Laboratories that run liquid chromatographs draw solvent from glass bottles standing beside the instrument. Open bottles give off vapour, and at a bottle change the lines drip or draw air. They need a safety cap for GL45 bottles with two suction lines that can be shut separately and an inlet that lets in filtered air but keeps vapour back. Changing a bottle must not twist the tubes.

The liquid (water, methanol or acetonitrile) must touch no metal, rubber or grease. The air inlet is replaced every six months; the cap must show when, without power. Users also write the contents on the cap. The air inlet's housing must be self-extinguishing.

This is a premium product: cleanliness and tightness come before cost. The maker is a laboratory-equipment workshop. Tools must pay back on a few thousand pieces, and assembly is by hand at a bench.

| Item | Target or limit |
|---|---|
| Yearly volume | 5,000 |
| Bottle | GL45, DIN 168-1, pitch 4 mm; neck bore 27 mm at least; rim face about 31 to 40 mm in diameter |
| Tubes and top connections | 3.2 mm outside; three 1/4-28 UNF |
| Air connection | female Luer lock, ISO 80369-7 |
| Flow, both lines together | usually 1 to 10 ml/min, up to 300 ml/min |
| Shut line | tight at 0.5 bar |
| Finger force to open or shut a line | 20 N at most |
| Underpressure that admits air | 30 mbar at most |
| Closing torque on the bottle, gloved hand | 3 N m at most |
| Height | 110 mm at most |
| Plan size, everything in any position | within a 90 mm circle |
| Mass | 130 g at most |
| Room temperature | 5 to 40 °C |

---

**What the brief really asks**

The pressures are small. The hard demands are clean liquid paths, two shut-offs above a 27 mm neck, and tubes that stand still while the cap is screwed on. The brief's loads are 20 N on a shut-off handle, 3 N m on the cap and 0.5 bar on a shut line.

**Keeping the tubes still**

1. *A loose collar turns round a fixed core.* A one-piece cap would be simpler, but some 13 mm of thread at 4 mm pitch means about three turns, and the tubes would turn too. The core is 34 mm across, in a 34.3 mm opening. A flange below and a snap bead above hold the collar with about 0.3 mm of end play.

2. *The core is PTFE.* It resists all three liquids and can hold every passage. Stainless steel is ruled out by the liquid and by mass: a 34 x 38 mm cylinder is 34.5 cm³, or about 275 g before drilling.

3. *The collar is PPS-GF40.* It must stay stiff under thread load and stand solvent splashes. At 3 N m the hand applies 3 / 0.0273 = 110 N at its edge, so it has grip ribs. A separate PP plate between two ribs takes the writing.

**Sealing on glass without wetting rubber**

4. *A PTFE lip covers an FKM ring.* Bare rubber would meet vapour, and a plain PTFE face would creep and not recover. The lip is 0.5 mm thick, slit free out from 29 mm diameter. Its bead meets the rim at 37 mm diameter, directly under the 2 mm cord. A squeeze of 20 to 30% leaves the cord 1.6 to 1.4 mm high.

**Two shut-offs inside the core**

5. *Each line has its own cross plug.* One plug through both lines would save parts but could not shut them separately. Bought cocks above the cap would add a joint to each line, and each joint can draw air.

6. *The plug is PCTFE, 7.14 mm in a 7.0 mm bore.* Hard plastic in soft PTFE seals by its 0.14 mm of interference, without grease. O-rings either side of the flow hole would put rubber in the solvent. Here the only ring, EPDM, lies outside 2.1 mm of sealing land and meets only seepage. It is squeezed from 1.0 to 0.78 mm, or 22%.

7. *A hidden pin sets the quarter turn.* A 2.5 mm PEEK pin reaches 1.5 mm into a slot in the plug's tail. A steel one would put metal where solvent can seep. The pin is plain and holds by 0.1 mm of interference over some 20 mm. It stops the plug open and shut and keeps it from being pulled out. A 3 mm handle pin reaches 13 mm from the plug's axis, so 20 N gives 0.26 N m. At a stop that puts about 260 / 2.9 = 90 N on the hidden pin, or 18 MPa in shear, which PEEK bears; the soft PTFE behind the pin is still to be worked out.

8. *The stack sets the core's height.* Upper port 13.3 mm, wall 1.2 mm, plug bore 7 mm, wall 2.2 mm and lower port 14.3 mm make 38 mm.

**Passing the neck**

9. *The lower ports sit closer in than the upper ones.* The upper ports are at 11 mm radius, which leaves 12 mm between knobs for fingers. Lower fittings of 7 mm at that radius would sweep 29 mm and miss the neck. The 1.6 mm passage is therefore 0.6 mm off both port axes, with the lower port at 9.8 mm. The sweep becomes 2 x (9.8 + 3.5) = 26.6 mm.

10. *One-piece fittings seal on tube and core together.* A 20° nose enters a 30° cone (both to the axis) and bears on its 0.3 mm tip, which closes on the tube. Upper fittings are PFA, which can be moulded; lower ones are PTFE, with a long head ending in a 6 mm hexagon at the collar's mouth.

**Letting air in and keeping vapour back**

11. *A bought EPDM duckbill is the valve.* A ball on a 2 mm seat would have only 3.1 mm² x 3,000 Pa = 9 mN to open it at 30 mbar, too little for a dependable small spring. The duckbill is rated to open under 20 mbar.

12. *The valve stands on a slim stem.* The stem is at most 7.9 mm across up to 17.5 mm, leaving finger room at the tube fittings. The 20 mm head above takes a 15 mm porous PTFE filter. Lid and retainer are V0 polypropylene, which moulds and welds well. The body is a V0 grade with 30% glass, as a 10 N knock on the top would bring the plain one near yield at the thread.

13. *The reminder is a bought dye strip on a PA6 clip.* The clip swivels on the Luer neck. It bends 70° downward; lying flat, a 40 mm tag would reach beyond the 90 mm circle. Two slits leave slim jaws, 1.6 mm wide, that snap on with an estimated 6 N. Broad jaws would need 30 N, which 35 mm up the valve means 78 MPa at its thread root.

**How the pieces are made**

- Core: turned from PTFE rod, then drilled, reamed and tapped on a mill. PTFE cannot be injection moulded. At least 0.9 mm stays between the plug bores.
- Plugs: turned, with a milled slot and jig-drilled cross holes. The tail is thinner than the seat, so the slot's edges pass seat and ring.
- Lower fittings: sawn, turned and milled from 7 mm rod.
- Collar: moulded on an unscrewing core, with grip recesses open toward the top and a side pin for the label's dimple.
- Upper fittings, valve body and lid: moulded with side jaws for threads or neck. The sealing noses lie whole in the cavity, free of flash.
- Label, retainer and clip: simple two-plate moulds.
- Bought: three O-rings, two grooved steel pins for the handles, two plain PEEK keeper pins, duckbill, filter and time indicator.

**Order of assembly**

1. Stretch the seal ring into the core's groove.
2. Slide the label into the collar; push the core up through it until the bead snaps.
3. Fold in the plug rings, press the handle pins into the plugs, and press in the plugs, set open. Air escapes through the keeper-pin holes.
4. Press in the keeper pins.
5. Screw in the tube fittings and test flow and tightness.
6. Seat the duckbill, weld its retainer, heat-seal the filter and weld the lid.
7. Screw in the air valve.
8. Stick the indicator to the clip and snap it on, holding the valve's head against the push.

**Check against the brief**

| Target | Verdict |
|---|---|
| 5,000 a year | tool payback not costed; to be worked out for the seven moulds before release |
| GL45 neck | met; fittings sweep 26.6 mm in a 27 mm bore, bead at 37 mm on the rim |
| Tubes and top connections | three 1/4-28 ports met; 3.2 mm bores give the tube no play, so their tolerance is still to be set |
| Luer lock | met in taper, mouth and lug size; gauge test to follow |
| 300 ml/min | to be tested; 5 ml/s in one 1.6 mm bore is 2.5 m/s |
| Shut line, 0.5 bar | missed for lasting tightness, as straight plugs slacken with creep; taper and spring to be worked out, then tested new and after creep |
| 20 N finger force | to be tested with the tapered plug; estimate for the straight one 12 to 18 N |
| Air in by 30 mbar | to be tested at full flow |
| 3 N m closing torque | to be tested |
| 110 mm height | met, 97.8 mm |
| 90 mm circle | met, about 76 mm with the tag at its farthest |
| 130 g | met, about 115 g |
| 5 to 40 °C | to be tested, mainly plug force and tightness |
| Liquid touches no metal, rubber or grease | met along the flow path; missed for seepage, which can reach the plug rings; these must be FEP-sheathed, with a new groove to be worked out, as sheathed rings don't fold; condensate can also wet the EPDM duckbill and drip back, which calls for a rubber-free valve |
| Separate shut-offs, writing surface | met; one plug to each line, about 16 x 20 mm of plate in view |
| Tubes not twisted | to be tested; the core is free, but friction under the collar may drag it as the cap tightens: it acts at about 19.4 mm radius, the glass holds at 18.5 mm, and both rub on PTFE. A slip washer or a hand grip on the core must be added |
| Filtered air in, vapour kept back | filter and valve fitted; vapour tightness to be tested |
| Six-month reminder without power | 6-month indicator fitted; warmth speeds its dye, so its time at 5 and 40 °C is to be checked |
| Self-extinguishing housing | V0 grade chosen; moulded walls to be tested |

**Weak spots**

- PTFE creeps, so the plugs' grip and shut-off will slacken. The outer ring guards only against leaks to the room. Plug and bore must be tapered, with a spring on the room side that keeps pressing the plug home; pin slot, shoulder and tip must let it follow with the flow hole still in line, and the spring's force has to be worked out for both 0.5 bar and 20 N.
- The keeper pins, too, hold only by their interference in PTFE. One that works loose could drop into the bottle and free its plug, so they need a positive stop from below, and their hold is to be tested after creep.
- The lower fittings have 0.2 mm of room a side and must be lowered into a narrow neck with care. Their PTFE threads yield near an estimated 0.17 N m; about 0.1 N m is enough.
- Nothing hard limits the bottle ring's squeeze to 30%. The 0.6 mm slit lets the 1.8 mm groove close to 1.2 mm, or 40%, so a stop has to be designed.
- A 10 N side knock on the air valve's top gives 10 x 42 = 420 N mm. On about 13.5 mm³ at the thread root that is 31 MPa, about half the strength of the glass-filled body, before the thread's notch is counted. The notch can use up the rest, so the core must be made to support the stem. A snapped stem would let flammable, toxic vapour out, so the head must be held whenever the tag's clip goes on or off; stem, weld and the clip's hold are to be tested.
- The model that follows, which the making and assembly lists above describe, doesn't have the changes to plugs, plug rings and the other parts named here, and all must be in before release.

design.py (build123d, millimetres) builds the pieces and their assembly, and ends with product, the parts list, where each made piece names the folder of its shop programs. Its other words: bodies: what moves as one, the first standing still; joins: how the copies of a body hold; joints: a tree, each at 0 in the pose drawn; after: joints that move first; holds_by: the pair that keeps a setting, or hand, or load; flexible: thin and springy; stops: copies that meet at the end of a range; order: each copy with the way it comes from, and how far; show: about six seconds of the product at work; comes_out: pulls right out; flexes: a piece that bends as the hinge; yearly: how many are made in a year; spec: the ratings, loads, sizes and flows of such a product; turn: leaves its place by turning.

FILE: design.py
"""GL45 solvent safety cap with two stopcocks, an air inlet valve and a service tag."""
from math import radians, tan

from build123d import *


DRAFT = tan(radians(1))
BORE_DRAFT = tan(radians(0.6))

# Collar
COLLAR_R, COLLAR_TOP_R, COLLAR_H, FOOT = 27.3, 26.7, 27.8, 0.6
RIB_EDGE_Z, RIB_FLAT_R = 26.9, 23
GL45_D, GL45_PITCH, GL45_Z, LEAD_IN_R = 45.4, 4, 4, 25  # nut thread for a DIN 168-1 GL45 neck
SHOULDER_Z, OPENING_R = 24.1, 17.15
GRIPS, GRIP_ANGLE = 6, 38  # evenly spaced
GRIP_R, GRIP_Z, SHORT_GRIP_Z, GRIP_RAMP = 24.7, 6, 20, 5
GRIP_EDGE_Z, DISH_R, BLEND = 26.6, 18.5, 0.8
COLLAR_TURN = -57

# Label plate
LABEL_R, LABEL_T, LABEL_H = 24.2, 0.8, 20.6
LABEL_W, LABEL_PLAY, POCKET_ANGLE = 18.2, 0.2, 46  # its edges run in grooves of two ribs
PIP_D, PIP_H, PIP_RAMP, PIP_Z, DIMPLE_D = 0.9, 0.5, 30, 4, 2.8  # clicks into a dimple of the collar and slides out by finger

# Core
CORE_R, CORE_H, CORE_Z, CORE_EDGE = 17, 38, 17.5, 2
FLANGE_R, FLANGE_H = 21, 6.5  # passes the 42.7 crests of the GL45 nut thread
BEAD_Z, BEAD_W, BEAD_H = 10.3, 2.4, 0.5
PORT_R, LINE_ANGLES, AIR_ANGLE = 11, (-150, -30), 90

# Bottle seal: the rim meets only a bead under the ring, and lifts the lip until the ring is squeezed by 20 to 30%
RING_D, RING_CORD, RING_GROOVE_W = 35, 2, 1.8  # off the bottle the soft lip gives way by 0.2
LIP_T, LIP_ROOT_R, LIP_SLIT = 0.5, 14.5, 0.6  # a slit frees the lip as far as the neck's bore

# Coned 1/4-28 UNF ports for one-piece fittings and 3.2 tube
UNF_D, UNF_PITCH, TAP_DRILL, COUNTERSINK = 6.35, 25.4 / 28, 5.5, 0.15
UPPER_SCREW, LOWER_SCREW, AIR_SCREW = 7, 8, 13.2  # depth of each screw; the plugs leave the fittings no more room
RUN_OUT, CONE_ANGLE, TUBE_SEAT, PIT = 1.4, 30, 0.7, 0.1
TUBE_D, TUBE_BORE, PASSAGE_D = 3.2, 3.3, 1.6
PASSAGE_OFF = 0.6  # the passage lies off the axis of both its ports, so that a 1.6 tube also stops short of the plug
PASSAGE_R, LOWER_PORT_R = PORT_R - PASSAGE_OFF, PORT_R - 2 * PASSAGE_OFF

# Stopcocks; places along a plug count from the core's axis
COCK_Z, HEAD_D, HEAD_END, HEAD_EDGE = 20, 7.9, 25, 0.8
SEAT_D, SEAT_TIGHT, SEAT_END, LEAD_IN = 7, 0.14, 7, 0.5  # the interference shuts the line and holds the setting
PILOT_D, PILOT_END, MOUTH_D, MOUTH_AT = 6.8, 2.5, 8, 16
TAIL_D, PLUG_TIP, END_PLAY, FLOW_D = 6.7, 2.7, 0.1, 1.8
GLAND_D, GLAND_AT, GLAND_W, GLAND_CORD = 8.7, 13.4, 1.4, 1  # an O-ring, squeezed by 22%, seals the plug to the room
# A pin lies in a quarter-turn slot of the tail: it keeps the plug in, and stops it open and shut
KEEPER_D, KEEPER_L, KEEPER_DEPTH, KEEPER_AT, KEEPER_OFF = 2.5, 24, 24.5, 5.5, 3.1
SLOT_W, COCK_SHUT = KEEPER_D + 2 * END_PLAY, -90
SLOT_R, SLOT_AT = KEEPER_OFF - SLOT_W / 2, KEEPER_AT - SLOT_W / 2
PIN_D, PIN_L, PIN_AT, PIN_LEAN, PIN_TAIL = 3, 18, 21.3, 10, 4.7
PIN_TIGHT, PIN_EDGE = 0.1, 0.5
PIN_GROOVES, PIN_GROOVE_W = 3, 0.4  # ISO 8741; the ridges beside them, which bite into the plastic, are left off

# Fittings; z = 0 is the port's mouth
KNOB_D, KNOB_Z, KNOB_TOP, KNOB_NECK, FUNNEL = 6.9, 1.2, 6.4, 0.4, 0.5
FLUTES, FLUTE_R, FLUTE_DEPTH = 6, 1.3, 0.45
# The lower heads end at the collar's mouth, where fingers reach, and pass the least neck bore of ISO 4796-1 (27)
LOWER_KNOB_D, LOWER_KNOB_Z, LOWER_KNOB_TOP, HEX_AF, HEX_L = 7, 2.4, 17, 6, 8
# The nose is slimmer than the port's cone, which pinches its thin tip onto the tube
THREAD_LEAD, NOSE_D, NOSE_TIP_D, NOSE_ANGLE = 0.5, 5.2, 3.8, 20

# Air valve body; z = 0 is the port's mouth
AIR_TIP_D, STEM_Z = 3.4, 0.3  # its nose beds in the whole cone and seals; the shoulder stays clear of the core
STEM_R, STEM_TOP_R, STEM_H = 3.6, 3.95, 18.5
CUP_R, CUP_Z, FLARE_Z = 9.2, 22.3, 28.3
RIM_R, RIM_TOP_R, RIM_Z, RIM_EDGE_Z, VALVE_H = 10, 8.9, 29.7, 31.5, 32.5
CUP_GRIP_R, CUP_GRIP_Z, CUP_SHORT_GRIP_Z = 8.6, 27.5, 23.8
STEM_BORE_R, THROAT_R, THROAT_L, LEDGE_R, LEDGE_Z = 1.2, 2.35, 9, 3.6, 19.8
RETAINER_SEAT_R, RETAINER_BORE, RETAINER_T, RETAINER_Z = 4.7, 3, 1.5, 21.4  # squeezes the duckbill's flange by 20%
STAND_R, STAND_T, STAND_Z, CUP_BORE_R, LID_SEAT_R, LID_Z = 5.2, 1, 29.7, 7.5, 8.5, 30.7
FILTER_D, FILTER_T = 15, 0.2  # centred by the cup's bore and heat-sealed on the stand
PILOT_PLAY, WELD_LAP, WELD_Z = 0.1, 0.2, 0.8  # shear joints of lid and retainer: the lap melts in the weld

# Air valve lid, with a female Luer lock to ISO 80369-7
LID_STEP_R, LID_STEP_Z, LID_TOP_R, LID_H, LID_WALL = 8, 2.4, 7, 4, 1.3
LID_BORE_R, LID_ROOF_R = 6.9, 6.2
NECK_R, NECK_TOP = 3.05, 11.6
WAIST_R, WAIST_H = 2.7, 1.45  # groove for the tag clip
LUER_D, LUER_TAPER, LUG_D, LUG_W, LUG_ROOT, LUG_CREST, LUG_LEAD = 4.3, 0.06, 7.8, 4.4, 1.2, 0.4, 5
VALVE_TURN, LID_TURN = -115, -15

# Duckbill, a stock valve; z = 0 is the underside of its flange
BILL_FLANGE_R, BILL_FLANGE_T, BILL_PLUG_R, BILL_PLUG_L = 3.05, 2, 2.5, 1.6
BILL_R, BILL_WALL, BILL_ROOT, BILL_L, LIP_SWING = 1.9, 0.55, 3, 7, 8
BILL_LAND, BILL_VEE = 0.8, 0.3  # moulded shut, then knife-slit on x = 0: the cut has no width, and the lips touch over the land

# Tag clip and time indicator
CLIP_T, CLIP_W, CLIP_BEND, CLIP_BEND_R, CLIP_REACH, CLIP_LAND = 1.2, 19.5, 70, 1, 9.6, 3
CLIP_TAIL, CLIP_TAIL_W = 4.5, 16
CLIP_THROAT, THROAT_AT, EYE_R = 4.9, 3.7, WAIST_R - 0.08  # the jaws catch near their tips
JAW_SIDE, JAW_SLIT, JAW_ROOT = 4.2, 1, 2  # slits keep the jaws slim, so that they snap on with some 6 N
TAG_L, TAG_CORNER, TAG_TURN = 40.6, 2, -22
TAG_SWING, TAG_OFF = [-13, 237], 25  # it swivels from one fitting round the back to the other, and pulls off sideways
TIMER_L, TIMER_W, TIMER_T = 40, 18.5, 0.5
WINDOW_L, WINDOW_W, WINDOW_AT, WINDOW_DEPTH, TICK = 17, 6, (12.5, 1), 0.2, 0.9
TICKS = ((-7.5, 1), (-3.8, -1), (0.5, 1), (7.5, 1), (7.5, -1))  # along the window, and on which side
BUTTON_D, BUTTON_H, BUTTON_AT = 12, 1, 32


def turned(*outline, arc=360):
    """A solid of revolution about Z from corners (r, z) or (r, z, fillet); part of a turn is centred on +X."""
    with BuildPart() as solid:
        with BuildSketch(Plane.XZ.rotated((0, 0, -arc / 2))) as section:
            Polygon(*[corner[:2] for corner in outline], align=None)
            for r, z, radius in (corner for corner in outline if len(corner) == 3):
                fillet(section.vertices().sort_by_distance((r, z))[0], radius)
        revolve(axis=Axis.Z, revolution_arc=arc)
    return solid.part


def grip_recess(outline, z_shut, z_open, blend=0):
    """One recess between two grip ribs, on +X; its flanks part toward the open end, for draft."""
    reach = 2 * COLLAR_R
    corner = Edge.make_circle(outline[-1][0], Plane.XY.offset(outline[-1][1]))  # where floor and ramp meet
    with BuildPart() as recess:
        for z, back in ((z_shut, 0), (z_open, 2 * DRAFT * abs(z_open - z_shut))):
            with BuildSketch(Plane.XY.offset(z)):
                half = (reach + back) * tan(radians(GRIP_ANGLE / 2))
                Polygon((-back, 0), (reach, -half), (reach, half), align=None)
        loft()
        add(turned(*outline, arc=180), mode=Mode.INTERSECT)
        if blend:
            fillet(recess.edges().filter_by(lambda e: e.distance_to(corner) < 0.01), blend)
    return recess.part


def cone_depth(screw, d):
    """How deep the cone has narrowed to diameter d, in a port whose screw goes in so far."""
    return screw + 2 * RUN_OUT + (TAP_DRILL - d) / 2 / tan(radians(CONE_ANGLE))


def tube_depth(screw):
    return cone_depth(screw, TUBE_BORE) + TUBE_SEAT


def port_depth(screw):
    return cone_depth(screw, PASSAGE_D) + PIT


def port_room(screw):
    """Countersink, thread, sealing cone and the step that stops the tube, from z = 0 down."""
    tapped, floor = screw + RUN_OUT, port_depth(screw)
    with BuildPart() as room:
        add(turned((0, 0), (UNF_D / 2 + COUNTERSINK, 0), (UNF_D / 2, -COUNTERSINK), (UNF_D / 2, -tapped), (TAP_DRILL / 2, -tapped),
                   *[(d / 2, -cone_depth(screw, d)) for d in (TAP_DRILL, PASSAGE_D)], (PASSAGE_D / 2, -floor), (0, -floor)))
        Cylinder(TUBE_BORE / 2, tube_depth(screw), align=(Align.CENTER, Align.CENTER, Align.MAX))
    return room.part


def screw_end(screw, tip_d=NOSE_TIP_D, angle=NOSE_ANGLE):
    """(radius, z) corners from the tip of a nose that sits in its port's cone to the start of the thread."""
    tip = -cone_depth(screw, tip_d)
    return [(tip_d / 2, tip), (NOSE_D / 2, tip + (NOSE_D - tip_d) / 2 / tan(radians(angle))),
            (UNF_D / 2 - THREAD_LEAD, -screw - THREAD_LEAD), (UNF_D / 2, -screw)]


def shear_joint(seat_r, depth):
    """(radius, z) corners up the rim of a piece that is welded into a seat: pilot, lead-in and lap."""
    return [(seat_r - PILOT_PLAY, 0), (seat_r - PILOT_PLAY, WELD_Z - WELD_LAP - PILOT_PLAY), (seat_r + WELD_LAP, WELD_Z),
            (seat_r + WELD_LAP - DRAFT * (depth - WELD_Z), depth)]


def make_collar():
    floor_top_r = GRIP_R - BORE_DRAFT * (GRIP_EDGE_Z - GRIP_Z)
    with BuildPart() as collar:
        add(turned((GL45_D / 2, GL45_Z), (LEAD_IN_R, 0), (COLLAR_R - FOOT, 0), (COLLAR_R, FOOT),
                   (COLLAR_TOP_R, RIB_EDGE_Z), (RIB_FLAT_R, COLLAR_H), (OPENING_R, COLLAR_H),
                   (OPENING_R + 0.05, SHOULDER_Z + 1), (OPENING_R + BEAD_H, SHOULDER_Z), (GL45_D / 2, SHOULDER_Z, BLEND)))
        # Grip recesses run up the wall and over the top; the one beside the label is short
        for i, z in enumerate([GRIP_Z] * (GRIPS - 1) + [SHORT_GRIP_Z]):
            outline = [(COLLAR_R + 1, z - GRIP_RAMP), (COLLAR_R + 1, COLLAR_H), (DISH_R, COLLAR_H),
                       (floor_top_r, GRIP_EDGE_Z, BLEND / 2), (GRIP_R - BORE_DRAFT * (z - GRIP_Z), z)]
            recess = grip_recess(outline, 0, COLLAR_H, BLEND if i else 0)
            add(recess, rotation=(0, 0, i * 360 / GRIPS), mode=Mode.SUBTRACT)
        fillet(collar.edges().filter_by(lambda e: abs(e.bounding_box().max.Z - RIB_EDGE_Z) < 0.001), BLEND)
        # Grooves for the label's edges, and the dimple for its pip
        rise = COLLAR_H - GRIP_Z
        groove_r = LABEL_R + LABEL_T + LABEL_PLAY
        add(turned((LABEL_R, GRIP_Z), (groove_r, GRIP_Z), (groove_r + BORE_DRAFT * rise, COLLAR_H),
                   (LABEL_R - BORE_DRAFT * rise, COLLAR_H), arc=POCKET_ANGLE), mode=Mode.SUBTRACT)
        with BuildSketch(Plane.YZ.offset(LABEL_R - PIP_H - 0.1)):
            with Locations((0, GRIP_Z + PIP_Z)):
                Circle(DIMPLE_D / 2)
        extrude(amount=1, mode=Mode.SUBTRACT)
    return collar.part


def make_label_plate():
    top_r = LABEL_R - BORE_DRAFT * LABEL_H
    with BuildPart() as label:
        add(turned((LABEL_R, 0), (LABEL_R + LABEL_T, 0), (top_r + LABEL_T, LABEL_H), (top_r, LABEL_H), arc=POCKET_ANGLE))
        Box(2 * COLLAR_R, LABEL_W, 3 * LABEL_H, mode=Mode.INTERSECT)
        with BuildSketch(Plane.YZ.offset(LABEL_R - PIP_H)):
            with Locations((0, PIP_Z)):
                Circle(PIP_D / 2)
        extrude(amount=PIP_H + LABEL_T / 2, taper=PIP_RAMP - 90)
    return label.part


def make_core():
    ring_r = (RING_D + RING_CORD) / 2
    with BuildPart() as core:
        with BuildSketch(Plane.XZ) as section:
            Rectangle(CORE_R, CORE_H, align=Align.MIN)
            fillet(section.vertices().sort_by_distance((CORE_R, CORE_H))[0], CORE_EDGE)
            Rectangle(FLANGE_R, FLANGE_H, align=Align.MIN)
            for root_r, width in ((RING_D / 2, RING_GROOVE_W), (LIP_ROOT_R, LIP_SLIT)):
                with Locations((root_r, LIP_T)):
                    Rectangle(FLANGE_R, width, align=Align.MIN, mode=Mode.SUBTRACT)
            # One bead keeps the collar on; the other seals on the bottle's rim
            for ends in (((CORE_R, BEAD_Z + BEAD_W), (CORE_R, BEAD_Z)), ((ring_r + BEAD_W / 2, 0), (ring_r - BEAD_W / 2, 0))):
                with BuildLine():
                    SagittaArc(*ends, BEAD_H)
                    Line(*ends)
                make_face()
        revolve(axis=Axis.Z)
        # Air port
        with Locations(Pos(Z=CORE_H)), PolarLocations(PORT_R, 1, AIR_ANGLE):
            add(port_room(AIR_SCREW), mode=Mode.SUBTRACT)
            Hole(TUBE_BORE / 2)
        # Solvent lines: a port at each end, the keeper pin's hole, and a plug bore across
        for angle in LINE_ANGLES:
            with Locations(Rot(Z=angle)):
                add(Pos(PORT_R, 0, CORE_H) * port_room(UPPER_SCREW), mode=Mode.SUBTRACT)
                add(Pos(X=LOWER_PORT_R) * Rot(X=180) * port_room(LOWER_SCREW), mode=Mode.SUBTRACT)
                with Locations((PASSAGE_R, 0)):
                    Hole(PASSAGE_D / 2)
                with Locations(Pos(KEEPER_AT, KEEPER_OFF) * Rot(X=180)):
                    Hole((KEEPER_D - PIN_TIGHT) / 2, KEEPER_DEPTH)
            for d, start, end in ((PILOT_D, PILOT_END, CORE_R), (SEAT_D, SEAT_END, CORE_R),
                                  (MOUTH_D, MOUTH_AT, CORE_R), (GLAND_D, GLAND_AT, GLAND_AT + GLAND_W)):
                with BuildSketch(Plane.YZ.rotated((0, 0, angle)).offset(start)):
                    with Locations((0, COCK_Z)):
                        Circle(d / 2)
                extrude(amount=end - start, mode=Mode.SUBTRACT)
    return core.part


def plug_outline():
    """(radius, z) corners over tail, seat and shoulder."""
    seat_r, slot_end, shoulder = (SEAT_D + SEAT_TIGHT) / 2, SLOT_AT + SLOT_W, MOUTH_AT + END_PLAY
    return [(TAIL_D / 2 - 0.2, PLUG_TIP), (TAIL_D / 2, PLUG_TIP + LEAD_IN), (TAIL_D / 2, slot_end),
            (seat_r, slot_end + LEAD_IN), (seat_r, shoulder), (HEAD_D / 2, shoulder)]


def make_plug():
    """Along +Z from the core's axis outward; the flow hole lies along X."""
    with BuildPart() as plug:
        add(turned((0, PLUG_TIP), *plug_outline(), (HEAD_D / 2, HEAD_END, HEAD_EDGE), (0, HEAD_END)))
        # The slot's floor: two stop faces, square to each other, and a quarter round between them
        with BuildSketch(Plane.XY.offset(SLOT_AT)):
            Circle(HEAD_D / 2)
            with Locations((SEAT_D - SLOT_R, SLOT_R - SEAT_D)):
                RectangleRounded(2 * SEAT_D, 2 * SEAT_D, SLOT_R, mode=Mode.SUBTRACT)
        extrude(amount=SLOT_W, mode=Mode.SUBTRACT)
        with Locations(Location((0, 0, PASSAGE_R), (0, 90, 0))):
            Hole(FLOW_D / 2)
        with Locations(Location((0, 0, PIN_AT), (0, PIN_LEAN - 90, 0))):
            Hole((PIN_D - PIN_TIGHT) / 2)
    return plug.part


def plain_pin(d, length):
    with BuildPart() as pin:
        Cylinder(d / 2, length, align=(Align.CENTER, Align.CENTER, Align.MIN))
        fillet(pin.edges().filter_by(GeomType.CIRCLE), PIN_EDGE)
    return pin.part


def make_handle_pin():
    with BuildPart() as pin:
        add(plain_pin(PIN_D, PIN_L))
        with BuildSketch(), PolarLocations(PIN_D / 2, PIN_GROOVES):
            RegularPolygon(PIN_GROOVE_W / 2, 4)
        extrude(amount=PIN_L / 2 - 2 * PIN_EDGE, mode=Mode.SUBTRACT)
    return pin.part


def make_keeper_pin():
    return plain_pin(KEEPER_D, KEEPER_L)


def make_upper_fitting():
    high, tip = KNOB_TOP - KNOB_Z, -cone_depth(UPPER_SCREW, NOSE_TIP_D)
    mouth_r = TUBE_D / 2 + BORE_DRAFT * (KNOB_TOP - tip)
    with BuildPart() as fitting:
        with Locations((0, 0, KNOB_Z + high / 2)):
            Cone(KNOB_D / 2, KNOB_D / 2 - DRAFT * high, high)
            chamfer(fitting.edges().sort_by(Axis.Z)[-1], 0.3)
            with PolarLocations(KNOB_D / 2 - FLUTE_DEPTH + FLUTE_R, FLUTES, 180 / FLUTES):
                Cone(FLUTE_R, FLUTE_R + DRAFT * high, high, mode=Mode.SUBTRACT)
        add(turned((0, tip), *screw_end(UPPER_SCREW), (UNF_D / 2, 0), (UNF_D / 2 - KNOB_NECK, KNOB_NECK, 0.3),
                   (KNOB_D / 2, KNOB_Z), (0, KNOB_Z)))
        add(turned((0, tip), (TUBE_D / 2, tip), (mouth_r, KNOB_TOP - 2 * FUNNEL), (mouth_r + FUNNEL, KNOB_TOP),
                   (0, KNOB_TOP)), mode=Mode.SUBTRACT)
    return fitting.part


def make_lower_fitting():
    """Holds a dip tube."""
    tip = -cone_depth(LOWER_SCREW, NOSE_TIP_D)
    with BuildPart() as fitting:
        add(turned((0, tip), *screw_end(LOWER_SCREW), (UNF_D / 2, LOWER_KNOB_Z), (LOWER_KNOB_D / 2, LOWER_KNOB_Z),
                   (LOWER_KNOB_D / 2, LOWER_KNOB_TOP - HEX_L), (0, LOWER_KNOB_TOP - HEX_L)))
        with BuildSketch(Plane.XY.offset(LOWER_KNOB_TOP)):
            RegularPolygon(HEX_AF / 2, 6, major_radius=False)
        extrude(amount=-HEX_L)
        Hole(TUBE_D / 2)
    return fitting.part


def o_ring(bore, cord):
    with BuildPart() as ring:
        Torus((bore + cord) / 2, cord / 2)
    return ring.part


def make_seal_ring():
    return o_ring(RING_D, RING_CORD)


def make_plug_ring():
    return o_ring(SEAT_D, GLAND_CORD)


def make_valve_body():
    floor_z, seat_z, tip = CUP_Z + 0.7, RETAINER_Z + RETAINER_T, -cone_depth(AIR_SCREW, AIR_TIP_D)
    lean = BORE_DRAFT * (STAND_Z - RETAINER_Z)
    outside = [*screw_end(AIR_SCREW, AIR_TIP_D, CONE_ANGLE), (UNF_D / 2, STEM_Z),
               (STEM_R, STEM_Z), (STEM_TOP_R, STEM_H, 1.5), (CUP_R, CUP_Z), (CUP_R + DRAFT * (FLARE_Z - CUP_Z), FLARE_Z),
               (RIM_R - DRAFT * (RIM_EDGE_Z - RIM_Z), RIM_Z), (RIM_R, RIM_EDGE_Z), (RIM_TOP_R, VALVE_H)]
    # Lid seat, the stand that carries the filter, the retainer's seat, the duckbill's ledge and the stem's bore
    inside = [(LID_SEAT_R + DRAFT * (VALVE_H - LID_Z), VALVE_H), (LID_SEAT_R, LID_Z), (CUP_BORE_R + lean, LID_Z),
              (CUP_BORE_R, floor_z, 0.5), (STAND_R + STAND_T + lean, floor_z, 0.5), (STAND_R + STAND_T, STAND_Z),
              (STAND_R, STAND_Z), (STAND_R - lean, seat_z), (RETAINER_SEAT_R + DRAFT * RETAINER_T, seat_z),
              (RETAINER_SEAT_R, RETAINER_Z), (LEDGE_R, RETAINER_Z), (LEDGE_R, LEDGE_Z),
              (THROAT_R, LEDGE_Z), (THROAT_R - BORE_DRAFT * THROAT_L, LEDGE_Z - THROAT_L),
              (STEM_BORE_R, 0), (STEM_BORE_R + BORE_DRAFT * tip, tip)]
    with BuildPart() as body:
        add(turned(*outside, *inside))
        for i, z in enumerate([CUP_SHORT_GRIP_Z] + [CUP_GRIP_Z] * (GRIPS - 1)):
            outline = [(CUP_GRIP_R, STEM_H), (RIM_R, STEM_H), (RIM_R, z + 1), (CUP_GRIP_R + DRAFT * (z - STEM_H), z)]
            add(grip_recess(outline, RIM_Z, STEM_H), rotation=(0, 0, i * 360 / GRIPS), mode=Mode.SUBTRACT)
    return body.part


def make_duckbill_retainer():
    with BuildPart() as retainer:
        add(turned((RETAINER_BORE / 2, 0), *shear_joint(RETAINER_SEAT_R, RETAINER_T), (RETAINER_BORE / 2, RETAINER_T)))
    return retainer.part


def luer_lug():
    """A short piece of the right-handed two-start lock thread, on +X."""
    drop = LUG_LEAD / 6
    with BuildPart() as lug:
        with BuildLine():
            Helix(LUG_LEAD, 2 * drop, NECK_R)
        with BuildSketch(Plane.XZ):
            Polygon((NECK_R - 0.1, -LUG_ROOT / 2), (LUG_D / 2, -LUG_CREST / 2), (LUG_D / 2, LUG_CREST / 2),
                    (NECK_R - 0.1, LUG_ROOT / 2), align=None)
        thread = sweep(is_frenet=True, mode=Mode.PRIVATE)
        add(Location((0, 0, NECK_TOP - 2 * drop - LUG_CREST / 2), (0, 0, -60)) * thread)
        Box(2 * LUG_D, LUG_W, 2 * NECK_TOP, mode=Mode.INTERSECT)
    return lug.part


def make_valve_lid():
    roof_z = LID_H - LID_WALL
    with BuildPart() as lid:
        add(turned((LID_BORE_R, 0), *shear_joint(LID_SEAT_R, VALVE_H - LID_Z),
                   (LID_STEP_R, VALVE_H - LID_Z), (LID_STEP_R, LID_STEP_Z), (LID_TOP_R, LID_H), (WAIST_R, LID_H),
                   (WAIST_R, LID_H + WAIST_H), (NECK_R, LID_H + WAIST_H), (NECK_R, NECK_TOP),
                   (LUER_D / 2, NECK_TOP), ((LUER_D - LUER_TAPER * (NECK_TOP - roof_z)) / 2, roof_z),
                   (LID_ROOF_R, roof_z, 0.8)))
        with PolarLocations(0, 2):
            add(luer_lug())
    return lid.part


def make_filter_disc():
    with BuildPart() as disc:
        Cylinder(FILTER_D / 2, FILTER_T, align=(Align.CENTER, Align.CENTER, Align.MIN))
    return disc.part


def bill(r, tip, length):
    """A round barrel that two flats close to an edge of thickness tip."""
    with BuildPart() as barrel:
        with BuildSketch(Plane.XZ):
            Polygon((tip / 2, -length), (r + 0.1, -BILL_ROOT), (r + 0.1, BILL_FLANGE_T), (-r - 0.1, BILL_FLANGE_T),
                    (-r - 0.1, -BILL_ROOT), (-tip / 2, -length), align=None)
        extrude(amount=2 * r, both=True)
        Cylinder(r, 2 * length, mode=Mode.INTERSECT)
    return barrel.part


def whole_duckbill():
    with BuildPart() as duckbill:
        add(turned((0, -BILL_PLUG_L), (BILL_PLUG_R - 0.3, -BILL_PLUG_L), (BILL_PLUG_R, 0.3 - BILL_PLUG_L), (BILL_PLUG_R, 0),
                   (BILL_FLANGE_R, 0), (BILL_FLANGE_R, BILL_FLANGE_T), (0, BILL_FLANGE_T)))
        add(bill(BILL_R, 2 * BILL_WALL, BILL_L))
        add(bill(BILL_R - BILL_WALL, BILL_VEE, BILL_L - BILL_LAND), mode=Mode.SUBTRACT)
    return duckbill.part


def make_duckbill():
    """The valve's fixed part: flange, plug and barrel."""
    with BuildPart() as barrel:
        add(whole_duckbill())
        split(bisect_by=Plane.XY.offset(-BILL_ROOT))
    return barrel.part


def make_duckbill_lip(side):
    """What moves on one side of the slit; it is of one moulding with the barrel."""
    with BuildPart() as lip:
        add(whole_duckbill())
        split(bisect_by=Plane.XY.offset(-BILL_ROOT), keep=Keep.BOTTOM)
        split(bisect_by=Plane((0, 0, 0), z_dir=(side, 0, 0)))
    return lip.part


# The tag's outer face: origin where the bend ends, x down the slope
TAG_FACE = Location((CLIP_REACH, 0, -CLIP_BEND_R), (0, CLIP_BEND, 0)) * Pos(Z=CLIP_BEND_R + CLIP_T)


def make_tag_clip():
    with BuildPart() as clip:
        with BuildSketch() as tab:
            Polygon((-CLIP_TAIL, 0), (CLIP_REACH, 0), (CLIP_REACH, CLIP_W / 2), (CLIP_REACH - CLIP_LAND, CLIP_W / 2),
                    (-CLIP_TAIL, CLIP_TAIL_W / 2), align=None)
            mirror(about=Plane.XZ)
            fillet(tab.vertices().group_by(Axis.X)[0], TAG_CORNER)
            # An eye that grips the Luer neck, a way that narrows to the throat, and a flared mouth to snap it on
            Circle(EYE_R, mode=Mode.SUBTRACT)
            jaw = [(0, EYE_R), (-THROAT_AT, CLIP_THROAT / 2), (-CLIP_TAIL, NECK_R)]
            Polygon(*jaw, *[(x, -y) for x, y in reversed(jaw)], align=None, mode=Mode.SUBTRACT)
            with Locations(*[(-CLIP_TAIL, side * (JAW_SIDE + JAW_SLIT / 2)) for side in (1, -1)]):
                SlotOverall(2 * (CLIP_TAIL + JAW_ROOT), JAW_SLIT, mode=Mode.SUBTRACT)
        extrude(amount=CLIP_T)
        revolve(clip.faces().sort_by(Axis.X)[-1], Axis((CLIP_REACH, 0, -CLIP_BEND_R), (0, 1, 0)), CLIP_BEND)
        with BuildSketch(Plane(TAG_FACE)) as plate:
            Rectangle(TAG_L, CLIP_W, align=(Align.MIN, Align.CENTER))
            fillet(plate.vertices().group_by(Axis.X)[-1], TAG_CORNER)
        extrude(amount=-CLIP_T)
    return clip.part


def make_time_indicator():
    dome_r = (BUTTON_D**2 / 4 + BUTTON_H**2) / (2 * BUTTON_H)
    with BuildPart() as timer:
        with Locations((BUTTON_AT, 0, TIMER_T + BUTTON_H - dome_r)):  # start blister
            Sphere(dome_r, rotation=(90, 0, 0))
        split(bisect_by=Plane.XY.offset(TIMER_T))
        with BuildSketch():
            with Locations((TAG_L / 2, 0)):
                RectangleRounded(TIMER_L, TIMER_W, TAG_CORNER - 0.5)
        extrude(amount=TIMER_T)
        with BuildSketch(Plane.XY.offset(TIMER_T)):  # window with its month marks
            with Locations(WINDOW_AT):
                Rectangle(WINDOW_L, WINDOW_W)
                with Locations(*[(along, side * WINDOW_W / 2) for along, side in TICKS]):
                    Rectangle(TICK, TICK, rotation=45, mode=Mode.SUBTRACT)
        extrude(amount=-WINDOW_DEPTH, mode=Mode.SUBTRACT)
    return timer.part


# Places in the product
TOP_PORTS = [Rot(Z=a) * Pos(PORT_R, 0, CORE_Z + CORE_H) for a in LINE_ANGLES]
BOTTOM_PORTS = [Rot(Z=a) * Pos(LOWER_PORT_R, 0, CORE_Z) * Rot(X=180) for a in LINE_ANGLES]
COCKS = [Rot(Z=a) * Pos(Z=CORE_Z + COCK_Z) * Rot(Y=90) for a in LINE_ANGLES]
PIN_IN_PLUG = Location((0, 0, PIN_AT), (0, PIN_LEAN - 90, 0)) * Pos(Z=-PIN_TAIL)
VALVE = Pos((Rot(Z=AIR_ANGLE) * Pos(PORT_R, 0, CORE_Z + CORE_H)).position)
CLIP = VALVE * Pos(Z=LID_Z + LID_H) * Rot(Z=TAG_TURN)

if __name__ == "__main__":
    plug, pin, upper, lower = make_plug(), make_handle_pin(), make_upper_fitting(), make_lower_fitting()
    plug_ring, keeper = make_plug_ring(), make_keeper_pin()
    assembly = Compound(children=[
        Pos(Z=CORE_Z) * make_core(),  # Core-1
        Pos(Z=CORE_Z + LIP_T + RING_GROOVE_W / 2) * make_seal_ring(),  # Seal ring-1
        Rot(Z=COLLAR_TURN) * make_collar(),  # Collar-1
        Rot(Z=COLLAR_TURN) * Pos(Z=GRIP_Z) * make_label_plate(),  # Label plate-1
        *[cock * plug for cock in COCKS],  # Plug
        *[cock * PIN_IN_PLUG * pin for cock in COCKS],  # Handle pin
        *[cock * Pos(Z=GLAND_AT + GLAND_W / 2) * plug_ring for cock in COCKS],  # Plug ring
        *[Rot(Z=a) * Pos(KEEPER_AT, KEEPER_OFF, CORE_Z) * keeper for a in LINE_ANGLES],  # Keeper pin
        *[port * upper for port in TOP_PORTS],  # Upper fitting
        *[port * lower for port in BOTTOM_PORTS],  # Lower fitting
        VALVE * Rot(Z=VALVE_TURN) * make_valve_body(),  # Valve body-1
        VALVE * Pos(Z=LEDGE_Z) * make_duckbill(),  # Duckbill-1
        VALVE * Pos(Z=LEDGE_Z) * make_duckbill_lip(1),  # Duckbill right lip-1
        VALVE * Pos(Z=LEDGE_Z) * make_duckbill_lip(-1),  # Duckbill left lip-1
        VALVE * Pos(Z=RETAINER_Z) * make_duckbill_retainer(),  # Duckbill retainer-1
        VALVE * Pos(Z=STAND_Z) * make_filter_disc(),  # Filter disc-1
        VALVE * Pos(Z=LID_Z) * Rot(Z=LID_TURN) * make_valve_lid(),  # Valve lid-1
        CLIP * make_tag_clip(),  # Tag clip-1
        CLIP * TAG_FACE * make_time_indicator(),  # Time indicator-1
    ])


def unf_thread(top, screw):
    return [{"male": True, "d": UNF_D, "pitch": UNF_PITCH, "from": [0, 0, top], "to": [0, 0, -screw]}]


def point(place, z=0):
    return [round(v, 4) for v in (place * Pos(Z=z)).position]


def z_way(place):
    return list(Plane(place).z_dir)


UP, DOWN = [0, 0, 1], [0, 0, -1]
LINES = (1, 2)
LIPS = [("lip 1", "Duckbill right lip-1", 1), ("lip 2", "Duckbill left lip-1", -1)]
FITTINGS = [(f"{end.lower()} fitting {n}", f"{end} fitting-{n}", port, screw)
            for end, ports, screw in (("Upper", TOP_PORTS, UPPER_SCREW), ("Lower", BOTTOM_PORTS, LOWER_SCREW))
            for n, port in zip(LINES, ports)]

product = {
    "name": "GL45 solvent safety cap with two stopcocks",
    "yearly": 5000,
    "pieces": {
        "Core": {"folder": "core", "material": "PTFE", "finish": "white plastic"},
        "Collar": {"folder": "collar", "material": "PPS-GF40", "finish": "#2a72b8 plastic",
                   "threads": [{"male": False, "d": GL45_D, "pitch": GL45_PITCH,
                                "from": [0, 0, GL45_Z], "to": [0, 0, SHOULDER_Z - BLEND]}]},
        "Label plate": {"folder": "label_plate", "material": "PP", "finish": "white plastic"},
        "Plug": {"folder": "plug", "material": "PCTFE", "finish": "white plastic"},  # hard in the soft core, so that neither galls
        "Upper fitting": {"folder": "upper_fitting", "material": "PFA", "finish": "#2a72b8 plastic",
                          "threads": unf_thread(0, UPPER_SCREW)},
        "Lower fitting": {"folder": "lower_fitting", "material": "PTFE", "finish": "white plastic",
                          "threads": unf_thread(LOWER_KNOB_Z - RUN_OUT, LOWER_SCREW)},
        "Valve body": {"folder": "valve_body", "material": "PP-GF30 V0", "finish": "#d8343c plastic",
                       "threads": unf_thread(STEM_Z, AIR_SCREW)},
        "Valve lid": {"folder": "valve_lid", "material": "PP V0", "finish": "#d8343c plastic"},
        "Duckbill retainer": {"folder": "duckbill_retainer", "material": "PP V0", "finish": "#d8343c plastic"},
        "Tag clip": {"folder": "tag_clip", "material": "PA6", "finish": "#f4ecec plastic", "flexible": True},
        "Handle pin": {"bought": "grooved pin 3 x 18, ISO 8741, A4 stainless", "material": "stainless steel 316",
                       "finish": "stainless steel", "grams": 1},
        "Keeper pin": {"bought": "plain pin 2.5 x 24, turned, PEEK", "material": "PEEK",
                       "finish": "#c8b08a plastic", "grams": 0.15},
        "Seal ring": {"bought": f"ORING {RING_D}x{RING_CORD}", "material": "rubber FKM", "finish": "black rubber"},
        "Plug ring": {"bought": f"ORING {SEAT_D}x{GLAND_CORD}", "material": "rubber EPDM", "finish": "black rubber"},
        **{part: {"bought": "duckbill check valve 6.1 x 9, EPDM, knife-slit, normally closed, opens under 20 mbar",
                  "material": "rubber EPDM", "finish": "#e8e0cc plastic"}
           for part in ("Duckbill", "Duckbill right lip", "Duckbill left lip")},
        "Filter disc": {"bought": f"porous PTFE membrane filter disc {FILTER_D} mm, 1 micron", "material": "PTFE",
                        "finish": "white plastic", "grams": 0.02},
        "Time indicator": {"bought": "self-adhesive elapsed-time indicator, 6 months", "material": "PET",
                           "finish": "#2f8cf5 plastic", "grams": 0.5},
    },
    "bodies": {
        "core": ["Core-1"],
        "collar": ["Collar-1", "Label plate-1"],
        "air valve": ["Valve body-1", "Duckbill-1", "Duckbill retainer-1", "Filter disc-1", "Valve lid-1"],
        "tag": ["Tag clip-1", "Time indicator-1"],
        **{f"cock {n}": [f"Plug-{n}", f"Handle pin-{n}"] for n in LINES},
        **{body: [copy] for body, copy, *_ in FITTINGS + LIPS},
    },
    "joins": [
        ["Label plate-1", "Collar-1", "snap"],
        ["Core-1", "Collar-1", "snap"],
        *[[f"Handle pin-{n}", f"Plug-{n}", "press"] for n in LINES],
        *[[f"Keeper pin-{n}", "Core-1", "press"] for n in LINES],
        ["Duckbill-1", "Valve body-1", "press"],
        ["Duckbill retainer-1", "Valve body-1", "weld"],
        ["Filter disc-1", "Valve body-1", "weld"],  # heat-sealed: only the PP melts, into the pores
        ["Valve lid-1", "Valve body-1", "weld"],
        ["Tag clip-1", "Valve lid-1", "snap"],
        ["Time indicator-1", "Tag clip-1", "glue"],  # by its own adhesive back
    ],
    "joints": [
        # On a bottle the collar also runs down the neck's thread, taking the core along
        {"name": "collar", "type": "hinge", "on": "core", "moves": "collar", "at": [0, 0, SHOULDER_Z], "axis": UP},
        *[{"name": f"cock {n}", "type": "hinge", "on": "core", "moves": f"cock {n}", "at": point(cock, PASSAGE_R),
           "axis": z_way(cock), "range": [COCK_SHUT, 0], "holds_by": [f"Plug-{n}", "Core-1"]}
          for n, cock in zip(LINES, COCKS)],
        *[{"name": body, "type": "screw", "on": "core", "moves": body, "at": point(port), "axis": z_way(port),
           "pitch": UNF_PITCH, "range": [0, 360 * screw / UNF_PITCH], "comes_out": True}
          for body, _, port, screw in FITTINGS],
        {"name": "air valve", "type": "screw", "on": "core", "moves": "air valve", "at": point(VALVE), "axis": UP,
         "pitch": UNF_PITCH, "range": [0, 360 * AIR_SCREW / UNF_PITCH], "comes_out": True, "after": {"tag.slide": TAG_OFF}},
        {"name": "tag", "type": "turn-slide", "on": "air valve", "moves": "tag", "at": point(CLIP),
         "axis": list(Plane(CLIP).x_dir), "about": UP, "comes_out": True,
         "range": {"turn": TAG_SWING, "slide": [0, TAG_OFF]}, "holds_by": ["Tag clip-1", "Valve lid-1"]},
        *[{"name": body, "type": "hinge", "on": "air valve", "moves": body, "flexes": copy,
           "at": point(VALVE * Pos(X=side * BILL_R), LEDGE_Z - BILL_ROOT), "axis": [0, -side, 0], "range": [0, LIP_SWING]}
          for body, copy, side in LIPS],
    ],
    "stops": [{"joint": f"cock {n}", "at": end, "between": [f"Plug-{n}", f"Keeper pin-{n}"]}
              for n in LINES for end in (COCK_SHUT, 0)],
    "order": [
        {"put": ["Core-1"]},
        {"put": ["Seal ring-1"], "from": DOWN, "travel": 10},  # stretched over the lip into its groove
        {"group": "collar", "steps": [{"put": ["Collar-1"]}, {"put": ["Label plate-1"], "from": UP, "travel": 25}]},
        {"put": ["@collar"], "from": UP, "travel": 60},
        *[step for n, cock in zip(LINES, COCKS) for step in (
            {"put": [f"Plug ring-{n}"], "from": z_way(cock), "travel": 10},  # folded through the mouth into its groove
            {"group": f"cock {n}", "steps": [
                {"put": [f"Plug-{n}"]},
                {"put": [f"Handle pin-{n}"], "from": z_way(cock * PIN_IN_PLUG), "travel": 12}]},
            {"put": [f"@cock {n}"], "from": z_way(cock), "travel": 20})],
        {"put": [f"Keeper pin-{n}" for n in LINES], "from": DOWN, "travel": 45},  # until now their holes vent the plug bores
        {"put": [f"Lower fitting-{n}" for n in LINES], "from": DOWN, "travel": 35},
        {"put": [f"Upper fitting-{n}" for n in LINES], "from": UP, "travel": 15},
        {"group": "air valve", "steps": [
            {"put": ["Valve body-1"]},
            {"put": ["Duckbill-1", *[copy for _, copy, _ in LIPS]], "from": UP, "travel": 25},
            *[{"put": [copy], "from": UP, "travel": 25} for copy in ("Duckbill retainer-1", "Filter disc-1", "Valve lid-1")]]},
        {"put": ["@air valve"], "from": UP, "travel": 25},
        {"group": "tag", "steps": [
            {"put": ["Tag clip-1"]},
            {"put": ["Time indicator-1"], "from": z_way(CLIP * TAG_FACE), "travel": 10}]},
        {"put": ["@tag"], "from": list(Plane(CLIP).x_dir), "travel": TAG_OFF},
    ],
    "show": [
        {"move": {"collar": -360}, "seconds": 1.5},
        {"move": {"upper fitting 1": 720, "upper fitting 2": 720}, "seconds": 0.7},
        {"move": {"upper fitting 1": 0, "upper fitting 2": 0}, "seconds": 0.7},
        {"move": {"cock 1": COCK_SHUT, "cock 2": COCK_SHUT}, "seconds": 1.2},
        {"move": {"tag.turn": 130}, "seconds": 1},
        {"move": {"cock 1": 0, "cock 2": 0, "tag.turn": 0, "lip 1": LIP_SWING, "lip 2": LIP_SWING}, "seconds": 1.2},
    ],
    "spec": {
        "size": [55, 55, 98], "grams": 115, "bar": 0.5, "range_c": [5, 40], "watts": 0,
        # Valve body, duckbill and keeper pins stand in the vapour; the plug rings meet only what seeps past the seat
        "wetted": ["Core-1", "Valve body-1", "Duckbill-1",
                   *[f"{piece}-{n}" for piece in ("Plug", "Plug ring", "Keeper pin", "Upper fitting", "Lower fitting") for n in LINES]],
        "meets": ["water", "methanol", "acetonitrile"],
        "mates": [["Collar-1", "GL45 cap", [0, 0, CORE_Z - BEAD_H], DOWN],
                  ["Valve lid-1", "Luer lock female", point(VALVE, LID_Z + NECK_TOP), UP],
                  *[["Core-1", "1/4-28", point(port), UP] for port in (*TOP_PORTS, VALVE)],
                  *[["Core-1", "1/4-28", point(port), DOWN] for port in BOTTOM_PORTS]],
        "loads": [{"joint": f"cock {n}", "newtons": 20} for n in LINES],
        "flows": [
            *[{"of": "methanol", "bar": 0.5, "in": point(bottom, KNOB_Z), "out": point(top, KNOB_Z), "bore": 1.6,
               "open": {f"cock {n}": 0}, "shut": {f"cock {n}": COCK_SHUT}} for n, bottom, top in zip(LINES, BOTTOM_PORTS, TOP_PORTS)],
            {"of": "air", "bar": 0.02, "in": point(VALVE, LID_Z + NECK_TOP - 1), "out": point(VALVE, 1 - CORE_H),
             "open": {"lip 1": LIP_SWING, "lip 2": LIP_SWING}, "shut": {"lip 1": 0, "lip 2": 0}}],
    },
}
